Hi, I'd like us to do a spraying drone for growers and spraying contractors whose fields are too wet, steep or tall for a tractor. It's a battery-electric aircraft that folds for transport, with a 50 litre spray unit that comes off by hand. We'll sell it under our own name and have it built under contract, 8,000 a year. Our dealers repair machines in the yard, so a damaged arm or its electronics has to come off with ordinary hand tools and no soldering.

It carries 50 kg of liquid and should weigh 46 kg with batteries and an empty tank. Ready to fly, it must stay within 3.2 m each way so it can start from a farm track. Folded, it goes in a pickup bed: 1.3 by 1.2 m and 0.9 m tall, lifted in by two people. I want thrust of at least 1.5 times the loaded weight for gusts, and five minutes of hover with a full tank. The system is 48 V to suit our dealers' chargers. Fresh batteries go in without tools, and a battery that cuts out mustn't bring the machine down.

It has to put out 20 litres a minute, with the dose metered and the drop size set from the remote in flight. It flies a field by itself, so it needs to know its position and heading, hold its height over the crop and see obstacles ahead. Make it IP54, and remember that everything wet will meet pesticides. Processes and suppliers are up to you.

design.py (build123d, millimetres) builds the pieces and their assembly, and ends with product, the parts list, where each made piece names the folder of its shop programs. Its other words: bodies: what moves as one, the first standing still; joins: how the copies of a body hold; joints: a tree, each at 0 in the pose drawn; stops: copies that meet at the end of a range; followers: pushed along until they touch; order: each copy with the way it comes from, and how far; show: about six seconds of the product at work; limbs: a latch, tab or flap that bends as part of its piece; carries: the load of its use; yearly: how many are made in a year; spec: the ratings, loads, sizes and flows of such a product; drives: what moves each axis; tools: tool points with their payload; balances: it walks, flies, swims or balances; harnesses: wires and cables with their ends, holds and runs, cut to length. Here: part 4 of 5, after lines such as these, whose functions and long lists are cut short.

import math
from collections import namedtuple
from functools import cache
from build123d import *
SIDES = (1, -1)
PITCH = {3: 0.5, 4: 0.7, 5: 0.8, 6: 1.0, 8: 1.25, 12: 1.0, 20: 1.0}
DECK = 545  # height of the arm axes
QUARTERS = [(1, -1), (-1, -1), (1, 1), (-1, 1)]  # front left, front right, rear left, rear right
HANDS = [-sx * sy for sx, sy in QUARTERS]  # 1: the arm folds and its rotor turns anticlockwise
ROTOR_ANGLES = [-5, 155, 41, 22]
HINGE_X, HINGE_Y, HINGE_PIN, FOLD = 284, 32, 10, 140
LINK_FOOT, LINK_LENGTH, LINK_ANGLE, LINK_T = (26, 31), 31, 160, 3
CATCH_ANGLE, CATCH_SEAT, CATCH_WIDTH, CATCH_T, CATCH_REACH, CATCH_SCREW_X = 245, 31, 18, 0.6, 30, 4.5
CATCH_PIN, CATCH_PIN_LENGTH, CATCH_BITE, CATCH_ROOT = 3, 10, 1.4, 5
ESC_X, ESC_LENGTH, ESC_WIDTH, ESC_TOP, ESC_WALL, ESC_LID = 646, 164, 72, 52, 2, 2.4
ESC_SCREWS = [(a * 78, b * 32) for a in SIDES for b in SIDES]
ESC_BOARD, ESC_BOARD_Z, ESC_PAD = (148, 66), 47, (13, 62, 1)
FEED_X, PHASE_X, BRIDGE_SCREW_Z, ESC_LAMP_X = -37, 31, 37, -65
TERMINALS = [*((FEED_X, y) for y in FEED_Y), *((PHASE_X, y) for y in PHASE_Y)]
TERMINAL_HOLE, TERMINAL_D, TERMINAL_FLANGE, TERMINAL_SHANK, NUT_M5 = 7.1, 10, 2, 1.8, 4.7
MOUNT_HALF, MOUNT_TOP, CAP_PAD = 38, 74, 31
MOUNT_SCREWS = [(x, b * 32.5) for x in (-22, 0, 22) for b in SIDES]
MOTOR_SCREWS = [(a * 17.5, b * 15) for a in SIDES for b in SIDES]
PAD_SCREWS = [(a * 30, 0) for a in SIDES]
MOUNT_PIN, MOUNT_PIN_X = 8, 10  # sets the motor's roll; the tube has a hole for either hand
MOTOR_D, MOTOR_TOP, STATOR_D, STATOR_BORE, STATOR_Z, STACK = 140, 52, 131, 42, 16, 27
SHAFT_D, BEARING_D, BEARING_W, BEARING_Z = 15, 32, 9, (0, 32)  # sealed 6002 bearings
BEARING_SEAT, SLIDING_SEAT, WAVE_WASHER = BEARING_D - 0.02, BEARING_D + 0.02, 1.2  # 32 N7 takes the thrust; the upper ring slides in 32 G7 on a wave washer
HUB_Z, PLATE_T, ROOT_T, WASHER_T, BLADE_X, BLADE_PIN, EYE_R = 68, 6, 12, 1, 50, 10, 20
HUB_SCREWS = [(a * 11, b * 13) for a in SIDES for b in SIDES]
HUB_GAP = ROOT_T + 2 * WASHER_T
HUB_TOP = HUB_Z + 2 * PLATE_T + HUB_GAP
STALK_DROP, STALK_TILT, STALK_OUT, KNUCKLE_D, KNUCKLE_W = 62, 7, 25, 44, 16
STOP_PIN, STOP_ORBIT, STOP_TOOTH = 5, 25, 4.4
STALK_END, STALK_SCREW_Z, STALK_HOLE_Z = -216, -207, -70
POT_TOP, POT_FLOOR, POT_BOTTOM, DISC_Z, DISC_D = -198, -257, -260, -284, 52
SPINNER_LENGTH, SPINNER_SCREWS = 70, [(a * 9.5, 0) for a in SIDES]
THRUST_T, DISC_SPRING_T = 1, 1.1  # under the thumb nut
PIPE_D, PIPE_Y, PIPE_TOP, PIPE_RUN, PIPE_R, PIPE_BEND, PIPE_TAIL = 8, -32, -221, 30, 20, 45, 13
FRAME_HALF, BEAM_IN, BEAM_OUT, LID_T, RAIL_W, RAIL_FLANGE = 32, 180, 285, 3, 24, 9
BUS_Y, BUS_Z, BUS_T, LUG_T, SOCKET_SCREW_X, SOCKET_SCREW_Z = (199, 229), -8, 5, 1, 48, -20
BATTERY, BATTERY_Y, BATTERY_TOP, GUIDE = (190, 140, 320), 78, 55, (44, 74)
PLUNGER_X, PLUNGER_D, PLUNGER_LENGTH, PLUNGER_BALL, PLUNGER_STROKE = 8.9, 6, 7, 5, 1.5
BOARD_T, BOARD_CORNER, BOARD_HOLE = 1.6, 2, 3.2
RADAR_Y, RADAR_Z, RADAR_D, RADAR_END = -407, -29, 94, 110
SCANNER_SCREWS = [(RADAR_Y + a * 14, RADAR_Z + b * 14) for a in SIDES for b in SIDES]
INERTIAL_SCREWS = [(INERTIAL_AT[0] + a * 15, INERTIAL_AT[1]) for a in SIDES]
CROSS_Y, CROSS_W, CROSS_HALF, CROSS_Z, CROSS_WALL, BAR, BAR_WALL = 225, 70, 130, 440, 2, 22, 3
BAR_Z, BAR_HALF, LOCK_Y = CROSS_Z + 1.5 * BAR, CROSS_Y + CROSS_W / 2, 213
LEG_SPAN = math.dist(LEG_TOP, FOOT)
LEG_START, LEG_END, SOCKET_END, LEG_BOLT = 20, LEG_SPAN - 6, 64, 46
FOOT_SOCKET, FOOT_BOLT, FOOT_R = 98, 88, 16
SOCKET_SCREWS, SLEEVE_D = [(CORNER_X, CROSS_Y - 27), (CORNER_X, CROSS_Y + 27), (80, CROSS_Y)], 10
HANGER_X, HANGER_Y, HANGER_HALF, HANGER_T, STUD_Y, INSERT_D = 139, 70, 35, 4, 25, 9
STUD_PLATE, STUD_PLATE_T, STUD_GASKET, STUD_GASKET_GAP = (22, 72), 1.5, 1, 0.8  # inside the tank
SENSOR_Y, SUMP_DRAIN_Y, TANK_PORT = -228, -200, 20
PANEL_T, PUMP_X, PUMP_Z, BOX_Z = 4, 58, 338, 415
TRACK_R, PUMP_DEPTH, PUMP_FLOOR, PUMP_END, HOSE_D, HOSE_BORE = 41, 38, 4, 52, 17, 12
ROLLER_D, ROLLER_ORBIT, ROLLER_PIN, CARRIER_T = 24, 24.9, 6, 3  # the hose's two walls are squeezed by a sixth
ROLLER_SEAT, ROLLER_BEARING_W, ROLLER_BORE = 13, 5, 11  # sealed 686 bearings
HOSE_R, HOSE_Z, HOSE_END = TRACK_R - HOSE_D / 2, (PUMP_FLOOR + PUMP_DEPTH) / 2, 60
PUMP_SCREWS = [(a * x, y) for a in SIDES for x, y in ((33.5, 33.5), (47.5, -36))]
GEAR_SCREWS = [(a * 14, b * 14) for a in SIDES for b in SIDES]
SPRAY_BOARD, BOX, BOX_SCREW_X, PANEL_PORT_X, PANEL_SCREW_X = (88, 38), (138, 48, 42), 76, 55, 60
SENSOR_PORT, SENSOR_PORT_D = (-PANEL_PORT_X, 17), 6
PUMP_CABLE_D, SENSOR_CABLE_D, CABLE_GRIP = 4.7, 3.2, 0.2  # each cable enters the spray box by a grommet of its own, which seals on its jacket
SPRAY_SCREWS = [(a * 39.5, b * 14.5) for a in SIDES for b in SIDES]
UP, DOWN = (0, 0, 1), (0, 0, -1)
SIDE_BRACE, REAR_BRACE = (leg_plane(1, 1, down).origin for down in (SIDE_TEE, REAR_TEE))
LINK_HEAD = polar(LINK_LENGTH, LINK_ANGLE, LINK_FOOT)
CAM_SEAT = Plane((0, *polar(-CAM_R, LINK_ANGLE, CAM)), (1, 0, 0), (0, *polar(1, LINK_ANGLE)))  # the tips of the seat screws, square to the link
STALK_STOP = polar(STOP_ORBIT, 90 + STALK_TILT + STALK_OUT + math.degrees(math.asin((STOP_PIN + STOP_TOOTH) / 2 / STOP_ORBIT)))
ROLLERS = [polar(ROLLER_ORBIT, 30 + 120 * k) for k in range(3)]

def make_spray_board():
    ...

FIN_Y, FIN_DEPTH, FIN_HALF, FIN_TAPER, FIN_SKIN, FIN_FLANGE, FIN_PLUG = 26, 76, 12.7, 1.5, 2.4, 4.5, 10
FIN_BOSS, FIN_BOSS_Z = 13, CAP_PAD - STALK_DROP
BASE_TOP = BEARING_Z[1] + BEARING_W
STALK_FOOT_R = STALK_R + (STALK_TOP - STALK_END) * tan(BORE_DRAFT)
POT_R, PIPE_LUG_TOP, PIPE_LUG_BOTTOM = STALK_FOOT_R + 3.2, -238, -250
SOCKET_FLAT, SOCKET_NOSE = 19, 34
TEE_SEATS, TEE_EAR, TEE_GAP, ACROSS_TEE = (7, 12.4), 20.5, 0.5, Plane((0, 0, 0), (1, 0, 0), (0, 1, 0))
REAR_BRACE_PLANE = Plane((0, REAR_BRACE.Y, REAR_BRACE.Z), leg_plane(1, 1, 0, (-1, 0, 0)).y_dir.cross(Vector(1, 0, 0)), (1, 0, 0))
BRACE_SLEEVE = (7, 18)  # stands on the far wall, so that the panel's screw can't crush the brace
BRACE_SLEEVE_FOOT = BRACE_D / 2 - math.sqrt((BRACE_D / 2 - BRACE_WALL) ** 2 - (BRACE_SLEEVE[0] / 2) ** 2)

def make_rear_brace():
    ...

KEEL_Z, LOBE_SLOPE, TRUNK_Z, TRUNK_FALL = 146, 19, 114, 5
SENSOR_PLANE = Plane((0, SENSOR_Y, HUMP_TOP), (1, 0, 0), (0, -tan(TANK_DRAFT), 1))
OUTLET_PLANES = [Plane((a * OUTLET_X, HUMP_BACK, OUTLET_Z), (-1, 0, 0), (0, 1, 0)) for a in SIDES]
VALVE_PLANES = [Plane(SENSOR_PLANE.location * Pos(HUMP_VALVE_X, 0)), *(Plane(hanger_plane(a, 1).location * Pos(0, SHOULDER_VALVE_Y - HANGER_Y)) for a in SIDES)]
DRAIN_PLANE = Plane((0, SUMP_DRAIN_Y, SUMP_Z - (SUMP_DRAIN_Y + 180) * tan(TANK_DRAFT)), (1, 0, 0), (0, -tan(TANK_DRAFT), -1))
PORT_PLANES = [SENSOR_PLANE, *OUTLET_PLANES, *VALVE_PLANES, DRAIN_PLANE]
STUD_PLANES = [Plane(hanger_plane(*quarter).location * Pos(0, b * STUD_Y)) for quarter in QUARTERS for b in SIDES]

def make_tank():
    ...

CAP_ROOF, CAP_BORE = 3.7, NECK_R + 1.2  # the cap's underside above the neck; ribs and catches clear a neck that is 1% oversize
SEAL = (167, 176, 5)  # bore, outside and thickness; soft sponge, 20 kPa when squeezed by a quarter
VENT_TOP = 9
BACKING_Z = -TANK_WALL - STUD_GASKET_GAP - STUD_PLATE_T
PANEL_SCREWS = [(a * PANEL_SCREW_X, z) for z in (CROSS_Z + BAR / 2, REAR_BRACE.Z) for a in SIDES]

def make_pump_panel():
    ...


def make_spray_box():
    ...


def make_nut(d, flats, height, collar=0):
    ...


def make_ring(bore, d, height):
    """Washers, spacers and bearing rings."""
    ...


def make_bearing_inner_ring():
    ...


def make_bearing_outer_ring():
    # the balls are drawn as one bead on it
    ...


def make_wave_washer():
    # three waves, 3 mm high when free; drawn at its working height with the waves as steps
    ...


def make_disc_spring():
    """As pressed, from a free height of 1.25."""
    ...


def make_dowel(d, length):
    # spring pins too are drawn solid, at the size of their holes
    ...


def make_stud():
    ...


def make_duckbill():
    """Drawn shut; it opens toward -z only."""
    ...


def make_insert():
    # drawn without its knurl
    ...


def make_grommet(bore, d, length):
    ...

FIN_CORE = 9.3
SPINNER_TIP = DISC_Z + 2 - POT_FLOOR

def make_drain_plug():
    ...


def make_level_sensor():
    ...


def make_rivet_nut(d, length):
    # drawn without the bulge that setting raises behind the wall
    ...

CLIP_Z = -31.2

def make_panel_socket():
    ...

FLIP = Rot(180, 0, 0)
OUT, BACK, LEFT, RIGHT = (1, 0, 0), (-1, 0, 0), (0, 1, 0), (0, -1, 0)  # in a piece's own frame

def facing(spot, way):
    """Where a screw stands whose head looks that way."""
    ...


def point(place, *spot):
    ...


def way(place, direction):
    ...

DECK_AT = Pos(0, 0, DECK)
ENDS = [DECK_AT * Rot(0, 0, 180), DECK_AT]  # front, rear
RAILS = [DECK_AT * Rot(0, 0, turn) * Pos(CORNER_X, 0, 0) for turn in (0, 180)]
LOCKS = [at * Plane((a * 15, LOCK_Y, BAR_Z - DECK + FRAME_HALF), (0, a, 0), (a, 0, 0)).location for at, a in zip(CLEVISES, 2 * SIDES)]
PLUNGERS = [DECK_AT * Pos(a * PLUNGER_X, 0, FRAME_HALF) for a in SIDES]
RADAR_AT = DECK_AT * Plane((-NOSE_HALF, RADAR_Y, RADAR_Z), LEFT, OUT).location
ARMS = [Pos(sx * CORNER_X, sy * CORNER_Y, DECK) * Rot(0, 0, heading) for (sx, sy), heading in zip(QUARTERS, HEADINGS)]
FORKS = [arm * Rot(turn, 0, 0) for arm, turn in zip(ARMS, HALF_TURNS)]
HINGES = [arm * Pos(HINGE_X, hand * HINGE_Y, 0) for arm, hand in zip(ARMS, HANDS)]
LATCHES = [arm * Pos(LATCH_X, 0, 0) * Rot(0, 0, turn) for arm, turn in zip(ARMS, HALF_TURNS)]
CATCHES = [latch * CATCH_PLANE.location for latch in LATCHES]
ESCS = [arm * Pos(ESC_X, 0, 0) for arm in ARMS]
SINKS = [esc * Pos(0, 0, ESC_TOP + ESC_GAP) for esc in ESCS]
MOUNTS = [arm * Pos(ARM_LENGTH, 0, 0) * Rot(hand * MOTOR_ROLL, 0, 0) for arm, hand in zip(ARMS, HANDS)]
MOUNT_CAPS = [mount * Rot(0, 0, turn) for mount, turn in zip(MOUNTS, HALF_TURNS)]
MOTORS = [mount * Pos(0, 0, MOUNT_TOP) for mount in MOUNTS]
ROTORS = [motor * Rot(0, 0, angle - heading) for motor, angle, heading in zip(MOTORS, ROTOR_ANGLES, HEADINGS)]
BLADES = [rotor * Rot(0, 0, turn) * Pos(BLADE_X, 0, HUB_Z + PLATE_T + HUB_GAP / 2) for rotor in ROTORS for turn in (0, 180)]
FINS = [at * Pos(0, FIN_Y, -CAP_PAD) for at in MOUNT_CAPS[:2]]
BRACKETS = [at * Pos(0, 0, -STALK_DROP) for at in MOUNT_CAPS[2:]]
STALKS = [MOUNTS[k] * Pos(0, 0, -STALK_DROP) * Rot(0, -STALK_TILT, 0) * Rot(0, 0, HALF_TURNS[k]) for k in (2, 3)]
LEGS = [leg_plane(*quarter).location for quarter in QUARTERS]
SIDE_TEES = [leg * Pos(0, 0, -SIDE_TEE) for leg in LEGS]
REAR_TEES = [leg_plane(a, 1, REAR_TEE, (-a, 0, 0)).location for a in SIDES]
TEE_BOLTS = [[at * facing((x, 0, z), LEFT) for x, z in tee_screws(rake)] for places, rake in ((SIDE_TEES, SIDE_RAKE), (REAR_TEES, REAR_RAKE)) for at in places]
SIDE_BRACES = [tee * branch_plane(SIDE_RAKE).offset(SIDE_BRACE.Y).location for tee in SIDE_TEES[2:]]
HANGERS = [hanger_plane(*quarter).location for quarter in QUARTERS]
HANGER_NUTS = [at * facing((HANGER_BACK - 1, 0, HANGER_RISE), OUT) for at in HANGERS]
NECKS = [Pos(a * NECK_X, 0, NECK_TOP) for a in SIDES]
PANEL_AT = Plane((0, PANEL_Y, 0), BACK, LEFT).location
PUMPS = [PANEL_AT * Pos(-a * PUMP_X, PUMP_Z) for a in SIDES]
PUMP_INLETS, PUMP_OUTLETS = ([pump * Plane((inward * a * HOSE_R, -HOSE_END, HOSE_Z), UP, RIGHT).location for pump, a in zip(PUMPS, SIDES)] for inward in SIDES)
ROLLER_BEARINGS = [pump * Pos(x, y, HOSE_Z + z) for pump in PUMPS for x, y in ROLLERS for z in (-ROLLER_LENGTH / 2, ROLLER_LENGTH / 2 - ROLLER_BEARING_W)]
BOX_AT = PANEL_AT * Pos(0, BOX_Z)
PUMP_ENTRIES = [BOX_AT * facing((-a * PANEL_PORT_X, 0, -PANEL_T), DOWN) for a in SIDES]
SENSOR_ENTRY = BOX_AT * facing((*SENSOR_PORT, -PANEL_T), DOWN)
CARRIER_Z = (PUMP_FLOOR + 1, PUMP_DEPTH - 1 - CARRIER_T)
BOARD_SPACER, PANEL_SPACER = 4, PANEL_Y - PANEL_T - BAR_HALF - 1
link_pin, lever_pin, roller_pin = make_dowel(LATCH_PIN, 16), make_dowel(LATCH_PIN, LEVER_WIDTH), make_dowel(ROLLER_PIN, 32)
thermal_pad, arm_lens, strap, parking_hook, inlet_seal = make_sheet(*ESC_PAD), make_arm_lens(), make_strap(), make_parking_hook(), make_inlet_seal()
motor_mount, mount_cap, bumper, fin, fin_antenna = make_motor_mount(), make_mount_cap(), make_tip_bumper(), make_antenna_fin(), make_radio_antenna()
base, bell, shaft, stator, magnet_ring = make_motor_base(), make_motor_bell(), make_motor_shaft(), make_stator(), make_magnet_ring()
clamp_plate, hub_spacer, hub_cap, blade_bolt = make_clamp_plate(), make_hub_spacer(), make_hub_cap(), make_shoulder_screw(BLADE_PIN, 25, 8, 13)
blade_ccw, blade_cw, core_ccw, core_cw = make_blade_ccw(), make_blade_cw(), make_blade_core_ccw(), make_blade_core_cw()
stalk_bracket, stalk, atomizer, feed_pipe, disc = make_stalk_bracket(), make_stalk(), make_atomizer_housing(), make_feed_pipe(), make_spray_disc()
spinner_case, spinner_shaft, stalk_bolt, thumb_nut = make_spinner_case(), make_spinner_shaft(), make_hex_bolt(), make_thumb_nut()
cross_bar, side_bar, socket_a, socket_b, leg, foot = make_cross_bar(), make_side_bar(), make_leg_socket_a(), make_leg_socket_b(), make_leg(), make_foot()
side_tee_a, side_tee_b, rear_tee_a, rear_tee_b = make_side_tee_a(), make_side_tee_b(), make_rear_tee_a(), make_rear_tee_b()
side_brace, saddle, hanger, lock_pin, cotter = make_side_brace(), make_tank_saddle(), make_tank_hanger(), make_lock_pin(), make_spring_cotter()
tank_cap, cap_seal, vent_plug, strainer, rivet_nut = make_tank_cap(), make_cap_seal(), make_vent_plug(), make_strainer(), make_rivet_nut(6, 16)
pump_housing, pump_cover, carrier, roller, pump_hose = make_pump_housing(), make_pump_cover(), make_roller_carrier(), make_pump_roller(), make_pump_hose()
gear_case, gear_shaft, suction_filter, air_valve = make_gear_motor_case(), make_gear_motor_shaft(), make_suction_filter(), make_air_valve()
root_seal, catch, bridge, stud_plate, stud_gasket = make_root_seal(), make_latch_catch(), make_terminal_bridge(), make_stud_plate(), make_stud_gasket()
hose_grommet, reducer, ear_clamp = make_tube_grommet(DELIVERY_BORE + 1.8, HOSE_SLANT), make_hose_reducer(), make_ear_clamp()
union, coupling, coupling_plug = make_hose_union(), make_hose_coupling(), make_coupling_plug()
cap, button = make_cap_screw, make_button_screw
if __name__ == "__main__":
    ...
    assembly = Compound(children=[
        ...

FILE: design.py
        *[at * Pos(x, y, ESC_BOARD_Z + TERMINAL_SHANK) * button(5, 10) for at in ESCS for x, y in TERMINALS],  # Controller lug screw
        *[at * Pos(ESC_LAMP_X - 3, 0, ESC_LID) * arm_lens for at in SINKS],  # Arm lens
        *[at * Pos(x, y, ESC_LID) * cap(3, 10) for at in SINKS for x, y in ESC_SCREWS],  # Heat sink screw

        *[at * motor_mount for at in MOUNTS],  # Motor mount
        *[at * mount_cap for at in MOUNT_CAPS],  # Mount cap
        *[at * Pos(MOUNT_PIN_X, 0, -CAP_PAD) * make_dowel(MOUNT_PIN, 14) for at in MOUNT_CAPS],  # Mount pin
        *[at * facing((x, y, -6), DOWN) * cap(5, 16) for at in MOUNTS for x, y in MOUNT_SCREWS],  # Mount screw
        *[at * Plane.YZ.offset(MOUNT_HALF).location * bumper for at in MOUNTS],  # Tip bumper
        *[at * base for at in MOTORS],  # Motor base
        *[at * facing((x, y, -6), DOWN) * cap(6, 14) for at in MOTORS for x, y in MOTOR_SCREWS],  # Motor screw

        *[at * Pos(0, 0, STATOR_Z) * stator for at in MOTORS],  # Stator
        *[at * Pos(0, 0, z) * make_bearing_outer_ring() for at in MOTORS for z in BEARING_Z],  # Bearing outer ring
        *[at * Pos(0, 0, BEARING_Z[1] - WAVE_WASHER) * make_wave_washer() for at in MOTORS],  # Wave washer
        *[at * Pos(0, 0, z) * make_bearing_inner_ring() for at in ROTORS for z in BEARING_Z],  # Bearing inner ring
        *[at * Pos(0, 0, BEARING_W) * make_ring(15.1, 19, BEARING_Z[1] - BEARING_W) for at in ROTORS],  # Bearing spacer
        *[at * magnet_ring for at in ROTORS],  # Magnet ring
        *[at * bell for at in ROTORS],  # Motor bell
        *[at * shaft for at in ROTORS],  # Motor shaft
        *[at * Pos(0, 0, -3) * make_ring(6.4, 20, 3) for at in ROTORS],  # Retaining washer
        *[at * facing((0, 0, -3), DOWN) * cap(6, 16) for at in ROTORS],  # Retaining screw
        *[at * Pos(0, 0, z) * clamp_plate for at in ROTORS for z in (HUB_Z, HUB_TOP - PLATE_T)],  # Clamp plate
        *[at * Pos(0, 0, HUB_Z + PLATE_T) * hub_spacer for at in ROTORS],  # Hub spacer
        *[at * Pos(0, 0, HUB_TOP) * hub_cap for at in ROTORS],  # Hub cap
        *[at * Pos(x, y, HUB_TOP + 4) * cap(6, 40) for at in ROTORS for x, y in HUB_SCREWS],  # Hub screw
        *[at * blade_ccw for k, at in enumerate(BLADES) if HANDS[k // 2] > 0],  # Blade CCW
        *[at * blade_cw for k, at in enumerate(BLADES) if HANDS[k // 2] < 0],  # Blade CW
        *[at * core_ccw for k, at in enumerate(BLADES) if HANDS[k // 2] > 0],  # Blade core CCW
        *[at * core_cw for k, at in enumerate(BLADES) if HANDS[k // 2] < 0],  # Blade core CW
        *[at * Pos(0, 0, z) * make_ring(10.2, 32, WASHER_T) for at in BLADES for z in (-HUB_GAP / 2, ROOT_T / 2)],  # Blade washer
        *[at * Pos(0, 0, HUB_GAP / 2 + PLATE_T) * blade_bolt for at in BLADES],  # Blade bolt
        *[at * Pos(0, 0, -HUB_GAP / 2 - PLATE_T) * FLIP * make_nut(8, 13, 6.8, 2.4) for at in BLADES],  # Blade nut

        *[at * fin for at in FINS],  # Antenna fin
        *[at * fin_antenna for at in FINS],  # Radio antenna
        *[at * facing((0, b * FIN_BOSS, FIN_BOSS_Z), (0, b, 0)) * button(5, 10) for at in FINS for b in SIDES],  # Antenna screw
        *[at * facing((x, y, -CAP_PAD - FIN_FLANGE), DOWN) * button(5, 12) for at in MOUNTS[:2] for x, y in PAD_SCREWS],  # Fin screw
        *[at * stalk_bracket for at in BRACKETS],  # Stalk bracket
        *[at * facing((x, y, -CAP_PAD - 5), DOWN) * button(5, 12) for at in MOUNTS[2:] for x, y in PAD_SCREWS],  # Bracket screw
        *[at * facing((0, -0.5, 0), LEFT) * make_ring(8.4, 42, 1) for at in BRACKETS],  # Friction washer
        *[at * facing((hand * STALK_STOP[0], -7, STALK_STOP[1]), LEFT) * make_dowel(STOP_PIN, 14) for at, hand in zip(BRACKETS, HANDS[2:])],  # Stop pin
        *[at * stalk for at in STALKS],  # Stalk
        *[at * facing((a * (STALK_FOOT_R - 0.1), 0, STALK_SCREW_Z), (a, 0, 0)) * make_insert() for at in STALKS for a in SIDES],  # Stalk insert
        *[at * Plane.XZ.offset(6).location * stalk_bolt for at in STALKS],  # Stalk bolt
        *[at * facing((0, KNUCKLE_W, 0), LEFT) * make_ring(8.2, 20, THRUST_T) for at in STALKS],  # Thrust washer
        *[at * facing((0, KNUCKLE_W + THRUST_T, 0), LEFT) * make_disc_spring() for at in STALKS],  # Disc spring
        *[at * facing((0, KNUCKLE_W + THRUST_T + DISC_SPRING_T, 0), LEFT) * thumb_nut for at in STALKS],  # Thumb nut
        *[at * atomizer for at in STALKS],  # Atomizer housing
        *[at * facing((a * (POT_R - 0.08), 0, STALK_SCREW_Z), (a, 0, 0)) * button(3, 6) for at in STALKS for a in SIDES],  # Atomizer screw
        *[at * Pos(0, 0, POT_FLOOR) * spinner_case for at in STALKS],  # Disc motor
        *[at * Pos(0, 0, POT_FLOOR) * spinner_shaft for at in STALKS],  # Disc motor shaft
        *[at * facing((x, y, POT_BOTTOM), DOWN) * button(3, 8) for at in STALKS for x, y in SPINNER_SCREWS],  # Disc motor screw
        *[at * feed_pipe for at in STALKS],  # Feed pipe
        *[at * Pos(0, PIPE_Y, PIPE_TOP) * reducer for at in STALKS],  # Hose reducer
        *[at * Pos(0, 0, DISC_Z) * disc for at in STALKS],  # Spray disc
        *[at * facing((0, 0, DISC_Z), DOWN) * cap(4, 10) for at in STALKS],  # Disc screw

        *[Rot(0, 0, turn) * Pos(0, CROSS_Y, CROSS_Z + BAR / 2) * cross_bar for turn in (180, 0)],  # Cross bar
        *[Pos(sx * x, sy * y, CROSS_Z + CROSS_WALL) * make_ring(6.4, SLEEVE_D, BAR - CROSS_WALL) for sx, sy in QUARTERS for x, y in SOCKET_SCREWS],  # Crush sleeve
        *[facing((x, BAR_HALF, z), LEFT) * make_rivet_nut(4, 14) for x, z in PANEL_SCREWS[:2]],  # Panel nut
        *[at * Pos(0, 0, BAR_Z - DECK) * side_bar for at in RAILS],  # Side bar
        *[at * lock_pin for at in LOCKS],  # Lock pin
        *[at * Pos(0, 0, CLIP_Z) * cotter for at in LOCKS],  # Spring cotter
        *[at * socket_a for at, hand in zip(LEGS, HANDS) if hand < 0],  # Leg socket A
        *[at * socket_b for at, hand in zip(LEGS, HANDS) if hand > 0],  # Leg socket B
        *[Pos(sx * x, sy * y, CROSS_Z + 2 * BAR) * cap(6, 50) for sx, sy in QUARTERS for x, y in SOCKET_SCREWS[:2]],  # Corner screw
        *[Pos(sx * x, sy * y, CROSS_Z + BAR) * cap(6, 30) for sx, sy in QUARTERS for x, y in SOCKET_SCREWS[2:]],  # Cross bar screw
        *[at * leg for at in LEGS],  # Leg
        *[at * facing((-SOCKET_FLAT, 0, -LEG_BOLT), BACK) * cap(5, 45) for at in LEGS],  # Leg bolt
        *[at * facing((SOCKET_FLAT, 0, -LEG_BOLT), OUT) * make_nut(5, 8, 4.7, 1.5) for at in LEGS],  # Leg nut
        *[at * Pos(0, 0, -LEG_SPAN) * foot for at in LEGS],  # Foot
        *[at * facing((-FOOT_R, 0, FOOT_BOLT - LEG_SPAN), BACK) * button(4, 40) for at in LEGS],  # Foot bolt
        *[at * facing((FOOT_R, 0, FOOT_BOLT - LEG_SPAN), OUT) * make_nut(4, 7, 3.2, 1.8) for at in LEGS],  # Foot nut
        *[at * side_tee_a for at in SIDE_TEES],  # Side tee A
        *[at * side_tee_b for at in SIDE_TEES],  # Side tee B
        *[at * rear_tee_a for at in REAR_TEES],  # Rear tee A
        *[at * rear_tee_b for at in REAR_TEES],  # Rear tee B
        *[at * side_brace for at in SIDE_BRACES],  # Side brace
        REAR_BRACE_PLANE.location * make_rear_brace(),  # Rear brace-1
        *[ear * Pos(0, 0, TEE_SEATS[0]) * button(4, 20) for ear, _ in TEE_BOLTS],  # Tee screw
        *[cross * Pos(0, 0, TEE_SEATS[1]) * button(4, 30) for _, cross in TEE_BOLTS],  # Brace screw
        *[at * Pos(0, 0, -seat) * FLIP * make_nut(4, 7, 3.2, 1.8) for pair in TEE_BOLTS for at, seat in zip(pair, TEE_SEATS)],  # Tee nut
        *[Pos(a * SIDE_BRACE.X, 0, SIDE_BRACE.Z) * Plane.XZ.location * Rot(0, 0, a * LOBE_SLOPE) * saddle for a in SIDES],  # Tank saddle
        Location() * make_tank(),  # Tank-1
        *[at * Pos(0, 0, BACKING_Z) * stud_plate for at in HANGERS],  # Stud plate
        *[at.location * Pos(0, 0, BACKING_Z) * make_stud() for at in STUD_PLANES],  # Tank stud
        *[at * Pos(0, 0, BACKING_Z + STUD_PLATE_T) * stud_gasket for at in HANGERS],  # Stud gasket
        *[at * hanger for at in HANGERS],  # Tank hanger
        *[at.location * Pos(0, 0, HANGER_T) * make_nut(6, 10, 5.2, 1.8) for at in STUD_PLANES],  # Tank nut
        *[at * rivet_nut for at in HANGER_NUTS],  # Hanger nut
        *[at * Pos(0, 0, 5) * button(6, 16) for at in HANGER_NUTS],  # Hanger screw
        *[at * strainer for at in NECKS],  # Strainer
        *[at * Pos(0, 0, CAP_ROOF - SEAL[2]) * cap_seal for at in NECKS],  # Cap seal
        *[at * tank_cap for at in NECKS],  # Tank cap
        *[at * Pos(0, 0, CAP_ROOF + 3) * vent_plug for at in NECKS],  # Vent plug
        *[at * Pos(0, 0, CAP_ROOF + 3 + VENT_TOP) * make_duckbill() for at in NECKS],  # Breather valve
        *[at.location * make_grommet(16.5, TANK_PORT, 4) for at in PORT_PLANES],  # Tank grommet
        SENSOR_PLANE.location * make_level_sensor(),  # Level sensor-1
        *[at.location * suction_filter for at in OUTLET_PLANES],  # Suction filter
        *[at.location * air_valve for at in VALVE_PLANES],  # Air valve
        DRAIN_PLANE.location * make_drain_plug(),  # Drain plug-1

        PANEL_AT * Pos(0, 0, -PANEL_T) * make_pump_panel(),  # Pump panel-1
        *[PANEL_AT * Pos(x, y, -PANEL_T - PANEL_SPACER) * make_ring(4.3, 10, PANEL_SPACER) for x, y in PANEL_SCREWS[:2]],  # Panel spacer
        *[PANEL_AT * Pos(x, y) * button(4, 20) for x, y in PANEL_SCREWS[:2]],  # Upper panel screw
        *[PANEL_AT * Pos(x, y, BRACE_SLEEVE_FOOT) * make_ring(4.3, *BRACE_SLEEVE) for x, y in PANEL_SCREWS[2:]],  # Brace sleeve
        *[PANEL_AT * Pos(x, y, BRACE_SLEEVE_FOOT + BRACE_SLEEVE[1]) * cap(4, 25) for x, y in PANEL_SCREWS[2:]],  # Lower panel screw
        *[at * Pos(0, 0, -PANEL_T) * gear_case for at in PUMPS],  # Pump motor
        *[at * Pos(0, 0, -PANEL_T) * gear_shaft for at in PUMPS],  # Pump motor shaft
        *[at * Pos(x, y) * button(4, 10) for at in PUMPS for x, y in GEAR_SCREWS],  # Pump motor screw
        *[at * pump_housing for at in PUMPS],  # Pump housing
        *[at * Pos(0, 0, z) * carrier for at in PUMPS for z in CARRIER_Z],  # Roller carrier
        *[at * Pos(x, y, CARRIER_Z[0]) * roller_pin for at in PUMPS for x, y in ROLLERS],  # Roller pin
        *[at * Pos(x, y, HOSE_Z) * roller for at in PUMPS for x, y in ROLLERS],  # Pump roller
        *[at * make_ring(8.6, ROLLER_SEAT, ROLLER_BEARING_W) for at in ROLLER_BEARINGS],  # Roller outer ring
        *[at * make_ring(ROLLER_PIN, 8.2, ROLLER_BEARING_W) for at in ROLLER_BEARINGS],  # Roller inner ring
        *[at * Pos(0, 0, HOSE_Z) * pump_hose for at in PUMPS],  # Pump hose
        *[at * union for at in PUMP_INLETS],  # Inlet union
        *[at * coupling for at in PUMP_OUTLETS],  # Outlet union
        *[at * coupling_plug for at in PUMP_OUTLETS],  # Coupling plug
        *[at * ear_clamp for ends in zip(PUMP_INLETS, PUMP_OUTLETS) for at in ends],  # Ear clamp
        *[at * Pos(0, 0, PUMP_DEPTH) * pump_cover for at in PUMPS],  # Pump cover
        *[at * Pos(x, y, PUMP_DEPTH + 3) * cap(4, 45) for at in PUMPS for x, y in PUMP_SCREWS],  # Pump screw
        *[BOX_AT * Pos(x, y) * make_ring(3.2, 6, BOARD_SPACER) for x, y in SPRAY_SCREWS],  # Board spacer
        BOX_AT * Pos(0, 0, BOARD_SPACER) * make_spray_board(),  # Spray board-1
        *[BOX_AT * Pos(x, y, BOARD_SPACER + BOARD_T) * button(3, 10) for x, y in SPRAY_SCREWS],  # Spray board screw
        *[at * make_grommet(PUMP_CABLE_D - CABLE_GRIP, 12, PANEL_T + 1) for at in PUMP_ENTRIES],  # Panel grommet
        SENSOR_ENTRY * make_grommet(SENSOR_CABLE_D - CABLE_GRIP, SENSOR_PORT_D, PANEL_T + 1),  # Sensor grommet-1
        BOX_AT * make_spray_box(),  # Spray box-1
        *[BOX_AT * Pos(a * BOX_SCREW_X, 0, 3) * button(4, 8) for a in SIDES],  # Spray box screw
        BOX_AT * Pos(0, 0, BOX[2]) * make_panel_socket(),  # Module socket-1
        BOX_AT * Pos(0, 0, BOX[2] - 2.5) * FLIP * make_nut(12, 18, 6),  # Module socket nut-1
    ])


# ---------------------------------------------------------------- pieces

def of(name, k=0, each=1):
    """The names of the k-th set of copies of a piece."""
    return [f"{name}-{k * each + n + 1}" for n in range(each)]


def one(name, k=0):
    return f"{name}-{k + 1}"


def blade_copy(k, piece="Blade"):
    hand = HANDS[k // 2]
    return one(f"{piece} CCW" if hand > 0 else f"{piece} CW", sum(HANDS[n // 2] == hand for n in range(k)))


def socket_copy(k):
    return one("Leg socket B" if HANDS[k] > 0 else "Leg socket A", k // 2)


def root_tube_copy(k):
    return one("Front root tube" if k < 2 else "Rear root tube", k % 2)


def outer_strap(k):
    return one("Parking hook", k) if k < 2 else one("Strap", k + 2)


def thread(d, start, end, male=False, pitch=None):
    return {"male": male, "d": d, "pitch": pitch or PITCH[d], "from": start, "to": end}


def unit(name, material, finish, grams, *threads):
    return {"bought": name, "material": material, "finish": finish, "grams": grams, **({"threads": threads} if threads else {})}


SPRING_STEEL = "stainless spring steel 301"
BLACK, ANODISED, BLACK_PLASTIC, STAINLESS = "#1c1e20 paint", "#1c1e20 anodised aluminium", "#1c1e20 plastic", "stainless steel 304"
MADE = [
    ("aluminium A380", BLACK, ["Cross beam", "Computer case", "Radar head", "Head lid", "Arm root", "Hinge sleeve", "Hinge tongue", "Controller case", "Heat sink", "Motor mount",
                               "Mount cap", "Motor base", "Motor bell", "Hub spacer", "Hub cap", "Stalk bracket", "Atomizer housing", "Leg socket A", "Leg socket B"]),
    ("aluminium 6061-T6", ANODISED, ["Side rail", "Divider", "Clevis", "Front root tube", "Rear root tube", "Arm tube", "Clamp plate", "Side bar", "Leg", "Side brace", "Rear brace", "Tank hanger"]),
    ("aluminium 6063-T6", ANODISED, ["Nose bracket", "Cross bar"]),
    ("aluminium 6063-T6", "#1f62b8 anodised aluminium", ["Latch lever"]),
    ("aluminium 5052-H32", ANODISED, ["Beam lid", "Pump panel"]),
    (STAINLESS, "stainless steel", ["Latch link", "Roller carrier"]),
    ("stainless steel 303", "stainless steel", ["Motor shaft"]),
    ("stainless steel 316", "stainless steel", ["Feed pipe", "Stud plate"]),
    (SPRING_STEEL, "stainless steel", ["Latch catch"]),
    ("copper", "tin", ["Bus bar"]),
    ("PA6-GF30", BLACK_PLASTIC, ["Battery guide", "Battery latch", "Strap", "Parking hook", "Stalk", "Side tee A", "Side tee B", "Rear tee A", "Rear tee B",
                                 "Pump housing", "Pump cover"]),
    ("PA6-GF30 V0", BLACK_PLASTIC, ["Terminal bridge"]),
    ("PA6-GF30", "#4b5056 plastic", ["Blade CCW", "Blade CW", "Blade core CCW", "Blade core CW"]),
    ("PA6-GF30", "#85888a plastic", ["Left handle", "Right handle"]),
    ("ASA", BLACK_PLASTIC, ["Radome", "Antenna fin", "Spray box"]),
    ("ASA", "#1668c9 plastic", ["Cover"]),
    ("PC", "#f2f2ee plastic", ["Arm lens"]),
    ("PC", "clear", ["Computer lid"]),
    ("PC", "#101418 plastic", ["Status window"]),
    ("HDPE", "#e9ede2 plastic", ["Tank"]),
    ("PP", "#5c5a52 plastic", ["Tank cap"]),
    ("acetal (POM)", BLACK_PLASTIC, ["Spray disc", "Pump roller"]),
    ("rubber EPDM", "black rubber", ["Tip bumper", "Foot", "Tank saddle", "Root seal", "Inlet seal"]),
    ("rubber FKM", "black rubber", ["Stud gasket"]),
    ("foam", "black rubber", ["Cap seal", "Controller gasket", "Computer gasket"]),  # closed-cell EPDM
    ("silicone", "#d8261c plastic", ["Vent plug"]),
    ("FR4", "green plastic", ["Power board", "Flight board", "Controller board", "Spray board"])]
STANDARD = {  # screws in tapped metal are set with thread locker
    "ISO4762 M3x10": ["Heat sink screw"], "ISO4762 M4x10": ["Disc screw"], "ISO4762 M4x25": ["Lower panel screw"], "ISO4762 M4x35": ["Divider screw"],
    "ISO4762 M4x45": ["Pump screw"], "ISO4762 M5x6": ["Lug screw"], "ISO4762 M5x12": ["Clevis screw"], "ISO4762 M5x16": ["Socket screw", "Nose screw", "Mount screw"],
    "ISO4762 M5x45": ["Leg bolt"], "ISO4762 M6x14": ["Terminal screw", "Motor screw"], "ISO4762 M6x16": ["Root screw", "Retaining screw"],
    "ISO4762 M6x30": ["Cross bar screw"], "ISO4762 M6x40": ["Hub screw"], "ISO4762 M6x50": ["Corner screw"],
    "ISO7380 M3x6": ["Power board screw", "Flight board screw", "Controller board screw", "Radome screw", "Atomizer screw"], "ISO7380 M3x5": ["Catch screw"],
    "ISO7380 M3x8": ["Head lid screw", "Disc motor screw"], "ISO7380 M3x10": ["Spray board screw", "Inertial unit screw"], "ISO7380 M4x8": ["Head screw", "Spray box screw"],
    "ISO7380 M4x10": ["Pump motor screw"], "ISO7380 M4x12": ["Cover screw", "Guide screw", "Handle screw", "Case screw", "Height radar screw", "Scanner screw"],
    "ISO7380 M4x16": ["Strap screw"], "ISO7380 M4x20": ["Tee screw", "Upper panel screw"], "ISO7380 M4x30": ["Brace screw"], "ISO7380 M4x40": ["Foot bolt"],
    "ISO7380 M5x10": ["Tube screw", "Blanking screw", "Controller lug screw", "Antenna screw"], "ISO7380 M5x12": ["Lid screw", "Bracket screw", "Fin screw"], "ISO7380 M6x16": ["Hanger screw"],
    "ISO4017 M8x40": ["Stalk bolt"], "ISO10511 M4": ["Tee nut", "Foot nut"], "ISO7040 M5": ["Leg nut"], "ISO7040 M6": ["Tank nut"], "ISO7040 M8": ["Hinge nut", "Blade nut"],
    "ISO4035 M10x0.75": ["Antenna nut"], "ISO4035 M12x1": ["Module socket nut"], "INSERT M3x4": ["Stalk insert"], "STUD M6x18": ["Tank stud"], "ISO4032 M5": ["Lug nut"],
    "ISO4026 M5x10": ["Seat screw"], "TAPPING 2.9x9.5": ["Bridge screw"], "ISO2338 3x10": ["Catch pin"], "BEARING 686": ["Roller outer ring", "Roller inner ring"],
    "ISO2338 6x32": ["Roller pin"], "ISO2338 8x14": ["Mount pin"], "BEARING 6002": ["Bearing outer ring", "Bearing inner ring"]}
ROTOR_MOTOR, DISC_MOTOR = "frameless outrunner motor 13127, 78 rpm/V, 48 V 4000 W", "sealed brushless motor 2870 with driver, 48 V 400 W"
PUMP_MOTOR, SCANNER = "brushless planetary gear motor 10:1 with driver and lip seal, 48 V 150 W", "imaging radar array on its servo motor, 12 V 12 W"
POST_STUD, LENS_THREAD = thread(10, [0, 0, 0], [0, 0, -10], True, 0.75), thread(20, [0, 0, 0], [0, 0, -6], True)
UNITS = {
    "Thumb nut": {"bought": "DIN466 M8", "finish": BLACK},
    "Battery": unit("lithium polymer battery 13S 48.1 V 20 Ah 400 A with management board, protection, thermistor and switch", "PC-ABS", "#b9bcbd plastic", 7000),
    "Battery socket": unit("blade battery socket 60 V 400 A with floating power and CAN contacts and M6 terminals", "PA6-GF30 V0", BLACK_PLASTIC, 150,
                           *(thread(6, [0, y, BUS_Z], [0, y, BUS_Z - 10]) for y in BUS_Y)),
    "Satellite antenna": unit("helical RTK antenna with M10 stud", "ASA", BLACK_PLASTIC, 40, POST_STUD),
    "Cellular antenna": unit("cellular rod antenna with M10 stud", "ASA", BLACK_PLASTIC, 35, POST_STUD),
    "Radio antenna": unit("potted printed antenna 915 MHz", "ASA", BLACK_PLASTIC, 16,
                          *(thread(5, [0, b * FIN_CORE, FIN_BOSS_Z], [0, 0, FIN_BOSS_Z]) for b in SIDES)),
    "Inertial unit": unit("sealed CAN inertial unit with three damped sensors and barometer, 12 V 1 W", "aluminium 6061-T6", BLACK, 40,
                          *(thread(3, [0, y, z], [-7, y, z]) for y, z in INERTIAL_SCREWS)),
    "Height radar": unit("sealed radar altimeter 12 V 2 W", "ASA", BLACK_PLASTIC, 90),
    "Scanner drive": unit(SCANNER, "aluminium 6061-T6", BLACK, 150, *(thread(4, [y - RADAR_Y, z - RADAR_Z, 0], [y - RADAR_Y, z - RADAR_Z, 10]) for y, z in SCANNER_SCREWS)),
    "Scanner array": unit(SCANNER, "FR4", "green plastic", 130),
    "Lamp": unit("sealed LED lamp M20 12 V 3 W", "aluminium 6061-T6", "#d9d79a plastic", 18, LENS_THREAD),
    "Camera": unit("sealed camera M20 12 V 1 W", "aluminium 6061-T6", "#30343a plastic", 22, LENS_THREAD),
    "Latch screw": unit("shoulder screw 6x8 M5", STAINLESS, "stainless steel", 5, thread(5, [0, 0, -8], [0, 0, -15], True)),
    "Latch washer": unit("acetal washer 6.4x12x1.6", "acetal (POM)", "white plastic", 0.2),
    "Rubber washer": unit("rubber washer 6x10x3", "rubber EPDM", "black rubber", 0.2),
    "Detent": unit("press-fit ball plunger 6x7, 12 N", STAINLESS, "stainless steel", 0.6),
    "Detent ball": unit("press-fit ball plunger 6x7, 12 N", STAINLESS, "stainless steel", 0.5),
    "Frame pin": unit("coiled spring pin ISO 8750 6x14", STAINLESS, "stainless steel", 2),
    "Link pin": unit("coiled spring pin ISO 8750 4x16", STAINLESS, "stainless steel", 1),
    "Lever pin": unit("coiled spring pin ISO 8750 4x35", STAINLESS, "stainless steel", 2.2),
    "Stop pin": unit("coiled spring pin ISO 8750 5x14", STAINLESS, "stainless steel", 1.4),
    "Hinge pin": unit("shoulder screw 10x80 M8", STAINLESS, "stainless steel", 64, thread(8, [0, 0, -80], [0, 0, -93], True)),
    "Blade bolt": unit("shoulder screw 10x25 M8", STAINLESS, "stainless steel", 30, thread(8, [0, 0, -25], [0, 0, -38], True)),
    "Hinge bush": unit("lined flanged bush 10x12x12", "phosphor bronze", "bronze", 4),
    "Blade washer": unit("acetal friction washer 10x32x1", "acetal (POM)", BLACK_PLASTIC, 1),
    "Friction washer": unit("rubber friction washer 8.4x42x1", "rubber NBR", "black rubber", 2),
    "Thrust washer": unit("bronze thrust washer 8.2x20x1, PTFE-faced", "phosphor bronze", "bronze", 2),  # slips on the bracket, so the thumb nut turns with its bolt
    "Disc spring": unit("disc spring DIN 2093 A16, 16x8.2x0.9", SPRING_STEEL, "stainless steel", 1),
    "Wave washer": {**unit("wave spring washer for a 6002 bearing, 90 N", SPRING_STEEL, "stainless steel", 0.8), "flexible": True},
    "Terminal bush": unit("tinned solder-in terminal bush for M5", "copper", "tin", 1.3),
    "Bearing spacer": unit("spacer 15.1x19x23", "aluminium 6061-T6", "aluminium", 6.5),
    "Retaining washer": unit("thick washer 6.4x20x3", STAINLESS, "stainless steel", 7),
    "Stator": unit(ROTOR_MOTOR, "electrical steel M270-35A", "copper", 1150),
    "Magnet ring": unit(ROTOR_MOTOR, "mild steel S235", BLACK, 355),
    "Thermal pad": unit("self-adhesive thermal pad 13x62x1, 6 W/mK", "silicone", "grey plastic", 2.3),
    "Phase grommet": unit("rubber grommet 12x8.7", "rubber EPDM", "black rubber", 0.3),
    "Nose grommet": unit("rubber grommet 20x16.5", "rubber EPDM", "black rubber", 1),
    "Tail grommet": unit("rubber grommet 20x5", "rubber EPDM", "black rubber", 2.4),
    "Inlet seal plug": unit("cavity sealing plug 4.4x10", "PA6", "white plastic", 0.2),
    "Root seal plug": unit("cavity sealing plug 1.6x10", "PA6", "white plastic", 0.03),
    **{name: unit("duckbill valve for a 6 mm hole", "rubber FKM", "black rubber", 0.4) for name in ("Breather valve", "Beam drain")},
    "Hose grommet": unit("rubber grommet 20x9.8", "rubber EPDM", "black rubber", 1.6),
    "Tank grommet": unit("rubber tank grommet 20x16.5", "rubber FKM", "black rubber", 1.5),
    "Tube grommet": unit("rubber grommet 20x16", "rubber EPDM", "black rubber", 1),
    "Panel grommet": unit("rubber grommet 12x4.5", "rubber EPDM", "black rubber", 1),
    "Sensor grommet": unit("rubber grommet 6x3", "rubber EPDM", "black rubber", 0.3),
    "Disc motor": unit(DISC_MOTOR, "aluminium 6061-T6", "aluminium", 170, *(thread(3, [x, y, 0], [x, y, 6]) for x, y in SPINNER_SCREWS)),
    "Disc motor shaft": unit(DISC_MOTOR, "stainless steel 316", "stainless steel", 17, thread(4, [0, 0, SPINNER_TIP], [0, 0, SPINNER_TIP + 10])),
    "Pump motor": unit(PUMP_MOTOR, "aluminium 6061-T6", BLACK, 480, *(thread(4, [x, y, 0], [x, y, -10]) for x, y in GEAR_SCREWS)),
    "Pump motor shaft": unit(PUMP_MOTOR, STAINLESS, "stainless steel", 45),
    "Pump hose": {**unit("peristaltic hose 12x17", "TPE", "#e6d9b0 plastic", 28), "tube": HOSE_D},
    "Inlet union": unit("barbed hose union 12", "PP", BLACK_PLASTIC, 2),
    "Outlet union": unit("valved quick coupling, elbow body with 12 mm barb", "PP", BLACK_PLASTIC, 11),
    "Coupling plug": unit("valved quick coupling plug with compression nut for 10x8 hose", "PP", BLACK_PLASTIC, 5),
    "Ear clamp": unit("stepless ear clamp 18.5", STAINLESS, "stainless steel", 2),
    "Hose reducer": unit("push-in reducer 10 to 8", "acetal (POM)", BLACK_PLASTIC, 7),
    "Drain plug": unit("push-in drain plug 17", "PP", BLACK_PLASTIC, 4),
    "Strainer": unit("mesh filler basket 150", "stainless steel 316", "stainless steel", 55),
    "Suction filter": unit("push-in suction filter 16x50 with 12 mm barb", "PP", BLACK_PLASTIC, 6),
    "Air valve": unit("push-in float air-release valve 17", "PP", "#e9ede2 plastic", 4),
    "Level sensor": unit("capacitive level sensor, 5 V", "PP", BLACK_PLASTIC, 85),
    "Hanger nut": unit("sealed blind rivet nut M6", STAINLESS, "stainless steel", 5, thread(6, [0, 0, 1], [0, 0, -14])),
    "Panel nut": unit("sealed blind rivet nut M4", STAINLESS, "stainless steel", 2, thread(4, [0, 0, 1], [0, 0, -12])),
    "Crush sleeve": unit("spacer 6.4x10x20", "aluminium 6061-T6", "aluminium", 2.5),
    "Brace sleeve": unit("spacer 4.3x7x18", "aluminium 6061-T6", "aluminium", 1.2),
    "Lock pin": unit("clevis pin 8x37 with knob", STAINLESS, BLACK, 30),
    "Spring cotter": {**unit("spring cotter clip 1.6 for an 8 mm pin", STAINLESS, "stainless steel", 1.2), "flexible": True},
    "Panel spacer": unit("spacer 4.3x10x7", "aluminium 6061-T6", "aluminium", 1.5),
    "Board spacer": unit("nylon spacer 3.2x6x4", "PA6", "white plastic", 0.1),
    "Module socket": unit("M12 power panel socket 4 poles 63 V 12 A", "brass C360", "nickel", 18, thread(12, [0, 0, 0], [0, 0, -10], True))}
PIECES = {
    **{name: {"folder": name.lower().replace(" ", "_"), "material": material, "finish": finish} for material, finish, names in MADE for name in names},
    **{name: {"bought": size, "material": STAINLESS, "finish": "stainless steel"} for size, names in STANDARD.items() for name in names}, **UNITS}
PIECES["Latch catch"]["flexible"] = True


# ---------------------------------------------------------------- bodies, joints and drives

ARM_NAMES, SIDE_NAMES, END_NAMES = ["front left", "front right", "rear left", "rear right"], ["left", "right"], ["front", "rear"]
BEAM_GROMMETS = ["Nose grommet-1", "Tail grommet-1"]
PARKED = [FOLD, FOLD, 118, 118]  # the rear arms lie outside the front ones
CATCH_OPEN, LEVER_OPEN, LEVER_SWING, LINK_OPEN, BLADE_SWING, STALK_STOWED, CAP_TURN = 5, 120, 139, 177, 110, 93, 40
bodies, joins, joints, stops, drives, limbs, followers = {"frame": ["Side rail-1"]}, [], [], [], [], [], []


def hinge(name, on, moves, place, axis, copies, **more):
    bodies[moves] = copies
    joints.append({"name": name, "type": "hinge", "on": on, "moves": moves, "at": point(place), "axis": way(place, axis), **more})


def stop(joint, at, *between):
    stops.append({"joint": joint, "at": at, "between": between})


ROTORS_PARKED = {f"{name} rotor": -(angle + hand * fold) % 360 for name, angle, hand, fold in zip(ARM_NAMES, ROTOR_ANGLES, HANDS, PARKED)}
BLADES_PARKED = {f"{name} blade {n + 1}": 90 * sy * SIDES[n] for name, (_, sy) in zip(ARM_NAMES, QUARTERS) for n in (0, 1)}
STALKS_PARKED = {f"{side} stalk": -STALK_STOWED for side in SIDE_NAMES}

for k, name in enumerate(ARM_NAMES):
    arm, rotor = f"{name} arm", f"{name} hub"
    carried = [one(piece, k) for piece in ("Hinge tongue", "Arm tube", "Tube grommet", "Link pin", "Controller case", "Inlet seal", "Controller gasket", "Heat sink",
                                           "Controller board", "Arm lens", "Strap", "Motor mount", "Mount cap", "Mount pin", "Tip bumper", "Motor base", "Wave washer", "Stator")]
    for piece, each in (("Hinge bush", 2), ("Phase grommet", 3), ("Thermal pad", 2), ("Strap screw", 4), ("Controller board screw", 4), ("Heat sink screw", 4),
                        ("Terminal bridge", 2), ("Bridge screw", 4), ("Lug nut", 5), ("Terminal bush", 5), ("Controller lug screw", 5),
                        ("Mount screw", 6), ("Motor screw", 4), ("Bearing outer ring", 2)):
        carried += of(piece, k, each)
    carried += [outer_strap(k), *of("Tube screw", 3 * k + 2, 2)]
    if k < 2:
        carried += [one("Inlet seal plug", k), one("Antenna fin", k), one("Radio antenna", k), *of("Antenna screw", k, 2), *of("Fin screw", k, 2)]
    else:
        carried += [one("Stalk bracket", k - 2), one("Stop pin", k - 2), one("Friction washer", k - 2), *of("Bracket screw", k - 2, 2)]
    unlatched = {f"{name} lever": LEVER_OPEN, f"{name} link": 60}
    hinge(f"{name} fold", "frame", arm, HINGES[k], (0, 0, HANDS[k]), carried, range=[0, FOLD], holds_by=[one("Latch lever", k), one("Hinge sleeve", k)],
          after={**ROTORS_PARKED, **BLADES_PARKED, **STALKS_PARKED, **unlatched})
    hinge(f"{name} link", arm, f"{name} latch link", LATCHES[k] * Pos(0, *LINK_FOOT), BACK, [one("Latch link", k)], range=[0, LINK_OPEN],
          after={f"{name} lever": LEVER_OPEN}, holds_by="hand")  # swung by hand; the shut lever holds it taut
    hinge(f"{name} lever", f"{name} latch link", f"{name} latch lever", LATCHES[k] * Pos(0, *LINK_HEAD), BACK, [one(piece, k) for piece in ("Latch lever", "Lever pin", "Catch pin")],
          range=[0, LEVER_SWING], after={f"{name} catch": CATCH_OPEN}, holds_by=[one("Latch catch", k), one("Catch pin", k)])
    limbs.append({"name": f"{name} catch", "of": one("Latch catch", k), "box": [[-CATCH_WIDTH, CATCH_ROOT, -1], [CATCH_WIDTH, 2 * CATCH_REACH, 2]],
                  "at": point(CATCHES[k], 0, CATCH_ROOT, CATCH_T / 2), "axis": way(CATCHES[k], OUT), "range": [0, CATCH_OPEN]})
    stop(f"{name} fold", 0, one("Hinge tongue", k), one("Hinge sleeve", k))
    stop(f"{name} fold", FOLD, one("Hinge tongue", k), one("Hinge sleeve", k))
    stop(f"{name} lever", 0, one("Latch lever", k), one("Hinge sleeve", k))
    spinning = [one(piece, k) for piece in ("Magnet ring", "Motor bell", "Motor shaft", "Bearing spacer", "Retaining washer", "Retaining screw", "Hub spacer", "Hub cap")]
    for piece, each in (("Bearing inner ring", 2), ("Clamp plate", 2), ("Hub screw", 4), ("Blade washer", 4), ("Blade bolt", 2), ("Blade nut", 2)):
        spinning += of(piece, k, each)
    hinge(f"{name} rotor", arm, rotor, MOTORS[k] * Pos(0, 0, BASE_TOP / 2), UP, spinning)
    drives.append({"joint": f"{name} rotor", "by": [one("Stator", k), one("Magnet ring", k)], "rated": 20, "peak": 30, "speed": 15600})
    for n in (0, 1):
        shots = [blade_copy(2 * k + n, piece) for piece in ("Blade", "Blade core")]
        joins.append([*shots, "overmould"])
        hinge(f"{name} blade {n + 1}", rotor, f"{name} blade {'AB'[n]}", BLADES[2 * k + n], UP, shots, range=[-BLADE_SWING, BLADE_SWING],
              holds_by=[one("Blade washer", 4 * k + 2 * n), blade_copy(2 * k + n)])
    joins += [[one(a, k), one(b, k), how] for a, b, how in (
        ("Tube grommet", "Arm tube", "press"), ("Arm tube", "Hinge tongue", "glue"), ("Link pin", "Hinge tongue", "press"),
        ("Lever pin", "Latch lever", "press"), ("Catch pin", "Latch lever", "press"), ("Root seal", "Arm root", "press"), ("Arm lens", "Heat sink", "glue"), ("Controller case", "Arm tube", "clamp"),
        ("Inlet seal", "Arm tube", "press"), ("Strap", "Arm tube", "clamp"), ("Mount cap", "Arm tube", "clamp"),
        ("Motor mount", "Arm tube", "clamp"), ("Tip bumper", "Arm tube", "press"), ("Stator", "Motor base", "glue"), ("Magnet ring", "Motor bell", "glue"),
        ("Mount pin", "Mount cap", "press"), ("Motor shaft", "Motor bell", "press"), ("Foot", "Leg", "press"))]
    joins += [[root_tube_copy(k), one(seat, k), "glue"] for seat in ("Arm root", "Hinge sleeve")]
    joins += [[one("Leg", k), socket_copy(k), "glue"]]
    joins += [[one("Hanger nut", k), one("Side bar", k % 2), "crimp"], [outer_strap(k), one("Arm tube", k), "clamp"], [one("Spring cotter", k), one("Lock pin", k), "snap"]]
    joins += [[one("Bearing outer ring", 2 * k), one("Motor base", k), "press"]]
    for piece, each, seat, how in (("Hinge bush", 2, "Hinge tongue", "press"), ("Bearing inner ring", 2, "Motor shaft", "press"), ("Phase grommet", 3, "Controller case", "press"),
                                   ("Thermal pad", 2, "Heat sink", "glue"), ("Terminal bush", 5, "Controller board", "solder"), ("Frame pin", 2, "Clevis", "press"),
                                   ("Tank stud", 2, "Stud plate", "press")):
        joins += [[copy, one(seat, k), how] for copy in of(piece, k, each)]

for k, side in enumerate(SIDE_NAMES):
    hanging = [one(piece, k) for piece in ("Stalk", "Stalk bolt", "Thrust washer", "Disc spring", "Thumb nut", "Atomizer housing", "Disc motor", "Feed pipe", "Hose reducer")]
    hanging += [copy for piece in ("Stalk insert", "Atomizer screw", "Disc motor screw") for copy in of(piece, k, 2)]
    hinge(f"{side} stalk", f"rear {side} arm", f"{side} atomizer", MOUNTS[k + 2] * Pos(0, 0, -STALK_DROP), RIGHT, hanging,
          range=[-STALK_STOWED, STALK_OUT], holds_by=[one("Friction washer", k), one("Stalk", k)])
    stop(f"{side} stalk", STALK_OUT, one("Stalk", k), one("Stop pin", k))
    hinge(f"{side} disc", f"{side} atomizer", f"{side} spray disc", STALKS[k] * Pos(0, 0, POT_FLOOR), UP, [one(piece, k) for piece in ("Disc motor shaft", "Spray disc", "Disc screw")])
    hinge(f"{side} pump", "frame", f"{side} pump rotor", PUMPS[k], UP, [one("Pump motor shaft", k), *of("Roller carrier", k, 2), *of("Roller pin", k, 3), *of("Roller inner ring", k, 6)])
    for n, spot in enumerate(ROLLERS):
        hinge(f"{side} roller {n + 1}", f"{side} pump rotor", f"{side} pump roller {n + 1}", PUMPS[k] * Pos(*spot, HOSE_Z), UP, [one("Pump roller", 3 * k + n), *of("Roller outer ring", 3 * k + n, 2)])
        joins += [[copy, one(seat, 3 * k + n), "press"] for piece, seat in (("Roller outer ring", "Pump roller"), ("Roller inner ring", "Roller pin")) for copy in of(piece, 3 * k + n, 2)]
    drives += [{"joint": f"{side} disc", "by": [one("Disc motor", k), one("Disc motor shaft", k)], "rated": 0.22, "peak": 0.4, "speed": 96000},
               {"joint": f"{side} pump", "by": [one("Pump motor", k), one("Pump motor shaft", k)], "rated": 2.4, "peak": 5, "speed": 3600}]
    joins += [[pin, plate, "press"] for pin in of("Roller pin", k, 3) for plate in of("Roller carrier", k, 2)]
    joins += [[insert, one("Stalk", k), "press"] for insert in of("Stalk insert", k, 2)]  # melted in with a hot tool
    joins += [[one(end, k), one("Pump hose", k), "press"] for end in ("Inlet union", "Outlet union")]
    joins += [[clamp, one("Pump hose", k), "crimp"] for clamp in of("Ear clamp", k, 2)]
    joins += [[one(f"{seal} plug", k), one(seal, n), "press"] for seal, n in (("Inlet seal", k), ("Root seal", k + 2))]
    joins += [[one(a, k), one(b, k), how] for a, b, how in (
        ("Feed pipe", "Atomizer housing", "glue"), ("Radio antenna", "Antenna fin", "glue"), ("Tank saddle", "Side brace", "press"), ("Vent plug", "Tank cap", "press"),
        ("Cap seal", "Tank cap", "press"), ("Stop pin", "Stalk bracket", "press"), ("Hose reducer", "Feed pipe", "press"), ("Coupling plug", "Outlet union", "press"),
        ("Breather valve", "Vent plug", "press"), ("Beam drain", "Cross beam", "press"))]
    joins.append([BEAM_GROMMETS[k], one("Cross beam", k), "press"])
    joins.append([one("Tank cap", k), "Tank-1", "snap"])  # a bayonet that is turned over a detent
    joins += [[one("Panel grommet", k), "Pump panel-1", "press"], [one("Panel nut", k), "Cross bar-2", "crimp"], [one("Hose grommet", k), root_tube_copy(k + 2), "press"]]
    joins.append([one("Detent", k), "Divider-1", "press"])
    bodies[f"{side} detent ball"] = [one("Detent ball", k)]
    joints.append({"name": f"{side} detent", "type": "slide", "on": "frame", "moves": f"{side} detent ball", "at": point(PLUNGERS[k]), "axis": UP, "range": [-PLUNGER_STROKE, 0]})
    followers.append({"joint": f"{side} detent", "between": [one("Detent ball", k), "Battery latch-1"], "toward": 1})
    bodies[f"{END_NAMES[k]} pack"] = [one("Battery", k)]
    joints.append({"name": f"{END_NAMES[k]} battery", "type": "slide", "on": "frame", "moves": f"{END_NAMES[k]} pack", "at": point(ENDS[k], 0, BATTERY_Y), "axis": UP,
                   "range": [0, BATTERY[2]], "comes_out": True, "holds_by": "hand", "after": {"battery latch": 90}})  # lifted by hand; the turn button holds it down

hinge("battery latch", "frame", "turn button", DECK_AT * Pos(0, 0, FRAME_HALF + 2), UP, ["Battery latch-1"], holds_by=["Latch washer-1", "Battery latch-1"])
hinge("radar scan", "frame", "radar array", RADAR_AT * Pos(0, 0, 20), UP, ["Scanner array-1"], range=[-60, 60])
drives.append({"joint": "radar scan", "by": ["Scanner drive-1", "Scanner array-1"], "rated": 0.1, "peak": 0.25, "speed": 360})
joins += [["Status window-1", "Cover-1", "glue"], ["Sensor grommet-1", "Pump panel-1", "press"]]
TANK_FITTINGS = ["Level sensor-1", *of("Suction filter", 0, 2), *of("Air valve", 0, 3), "Drain plug-1"]
for k, fitting in enumerate(TANK_FITTINGS):
    joins += [[one("Tank grommet", k), "Tank-1", "press"], [fitting, one("Tank grommet", k), "press"]]


# ---------------------------------------------------------------- order of assembly

def put(copies, place=None, direction=UP, travel=60):
    """A step: the copies come from that direction of the place's frame."""
    step = {"put": [copies] if isinstance(copies, str) else list(copies)}
    return step if place is None else {**step, "from": way(place, direction), "travel": travel}


def group(name, steps, place, direction=UP, travel=80):
    return [{"group": name, "steps": steps}, put(f"@{name}", place, direction, travel)]


def both_ways(copies, place, direction):
    return [put(copy, place, tuple(side * v for v in direction), 20) for copy, side in zip(copies, SIDES)]


def frame_steps():
    steps = [put("Divider-1"), *(put([one("Detent", k), one("Detent ball", k)], DECK_AT) for k in (0, 1))]
    for k, at in enumerate(RAILS):
        steps += [put(one("Side rail", k), at, OUT), put(of("Divider screw", k, 2), at, OUT), put(of("Battery guide", k, 2), at, BACK), put(of("Guide screw", k, 4), at, BACK)]
    for k, at in enumerate(ENDS):
        steps += group(f"{END_NAMES[k]} beam", [
            put(one("Cross beam", k)), put(one("Beam drain", k), at), put(one("Power board", k), at), put(of("Power board screw", k, 4), at), put(one("Battery socket", k), at, RIGHT, 80),
            put(of("Socket screw", k, 2), at, RIGHT), put(of("Bus bar", k, 2), at), put(of("Terminal screw", k, 2), at), put(of("Lug screw", k, 8), at),
            put(BEAM_GROMMETS[k], at, LEFT)], at, LEFT)
        steps += [put(of("Clevis", k, 2), at, DOWN), put(of("Frame pin", k, 4), at, DOWN), put(of("Clevis screw", k, 8), at, DOWN)]
    return [*steps, put(of("Blanking screw", 0, 4), DECK_AT, LEFT)]


def motor_steps(k):
    at = MOTORS[k]
    bearings = [[one("Bearing outer ring", 2 * k + n), one("Bearing inner ring", 2 * k + n)] for n in (0, 1)]
    return [put(one("Motor base", k)), put(bearings[0], at, DOWN), put([one("Bearing spacer", k), one("Wave washer", k)], at), put(bearings[1], at), put(one("Stator", k), at),
            *group(f"{ARM_NAMES[k]} bell", [put(one("Motor bell", k)), put(one("Magnet ring", k), at, DOWN), put(one("Motor shaft", k), at, UP, 80)], at),
            put(one("Retaining washer", k), at, DOWN), put(one("Retaining screw", k), at, DOWN), put(one("Motor mount", k), at, DOWN), put(of("Motor screw", k, 4), at, DOWN, 90)]


def arm_steps(k):
    at, name, mount = ARMS[k], ARM_NAMES[k], MOUNTS[k]
    pinned = [both_ways(of("Tube screw", 3 * k + n, 2), at, UP) for n in range(3)]
    outer = [put(one("Hinge tongue", k)), *both_ways(of("Hinge bush", k, 2), at, UP), put(one("Arm tube", k), at, OUT, 80), *pinned[2], put(one("Tube grommet", k), at, DOWN, 20),
             put(one("Controller case", k), at), put(one("Inlet seal", k), at), put([one("Strap", k), outer_strap(k)], at, DOWN), put(of("Phase grommet", k, 3), at, OUT, 20),
             *({"put": of("Strap screw", k, 4)[n::2], "path": [[0, 0, -20], way(at, (0, 30 * side, 0))]} for n, side in enumerate(SIDES)),
             put(of("Terminal bridge", k, 2), at), put(of("Lug nut", k, 5), at), *(put(of("Bridge screw", k, 4)[n::2], at, (0, side, 0), 20) for n, side in enumerate(SIDES)),
             *group(f"{name} motor", motor_steps(k), mount), put(one("Mount cap", k), mount, DOWN), put(one("Mount pin", k), mount, DOWN), put(of("Mount screw", k, 6), mount, DOWN)]
    return [put(one("Arm root", k), at, OUT), put(of("Root screw", k, 4), at, OUT), put(one("Root seal", k), at, OUT), *([put(one("Root seal plug", k - 2), at, OUT)] if k > 1 else []),
            put(root_tube_copy(k), at, OUT), *pinned[0], put(one("Hinge sleeve", k), at, OUT), *pinned[1], put(of("Seat screw", k, 2), LATCHES[k] * CAM_SEAT.location, DOWN, 20),
            *group(f"{name} outer arm", outer, FORKS[k], LEFT, 100), put(one("Hinge pin", k), at, UP, 100), put(one("Hinge nut", k), at, DOWN, 20),
            put(one("Latch link", k), at), put(one("Link pin", k), at, OUT, 30),
            *group(f"{name} lever with pin", [put(one("Latch lever", k)), put(one("Catch pin", k), CATCHES[k], UP, 20)], LATCHES[k], (0, -0.8, 0.6), 60),
            put(one("Lever pin", k), at, OUT, 50), put(one("Latch catch", k), CATCHES[k], UP, 20), put(of("Catch screw", k, 2), CATCHES[k], UP, 20)]


def controller_steps(k):
    at = ARMS[k]
    board_steps = [put(one("Controller board", k)), put(of("Terminal bush", k, 5), at, DOWN)]
    lid_steps = [put(one("Heat sink", k)), put(one("Arm lens", k), at), put(of("Thermal pad", k, 2), at, DOWN)]
    return [*([put(one("Inlet seal plug", k), at)] if k < 2 else []), *group(f"{ARM_NAMES[k]} board", board_steps, at), put(of("Controller board screw", k, 4), at),
            put(of("Controller lug screw", k, 5), at), put(one("Controller gasket", k), at), *group(f"{ARM_NAMES[k]} controller", lid_steps, at),
            put(of("Heat sink screw", k, 4), at), put(one("Tip bumper", k), at, OUT)]


def fin_steps(k):
    at = FINS[k]
    return [*group(f"{SIDE_NAMES[k]} fin", [put(one("Antenna fin", k)), put(one("Radio antenna", k), at, UP, 80), *both_ways(of("Antenna screw", k, 2), at, LEFT)], at, DOWN),
            put(of("Fin screw", k, 2), at, DOWN)]
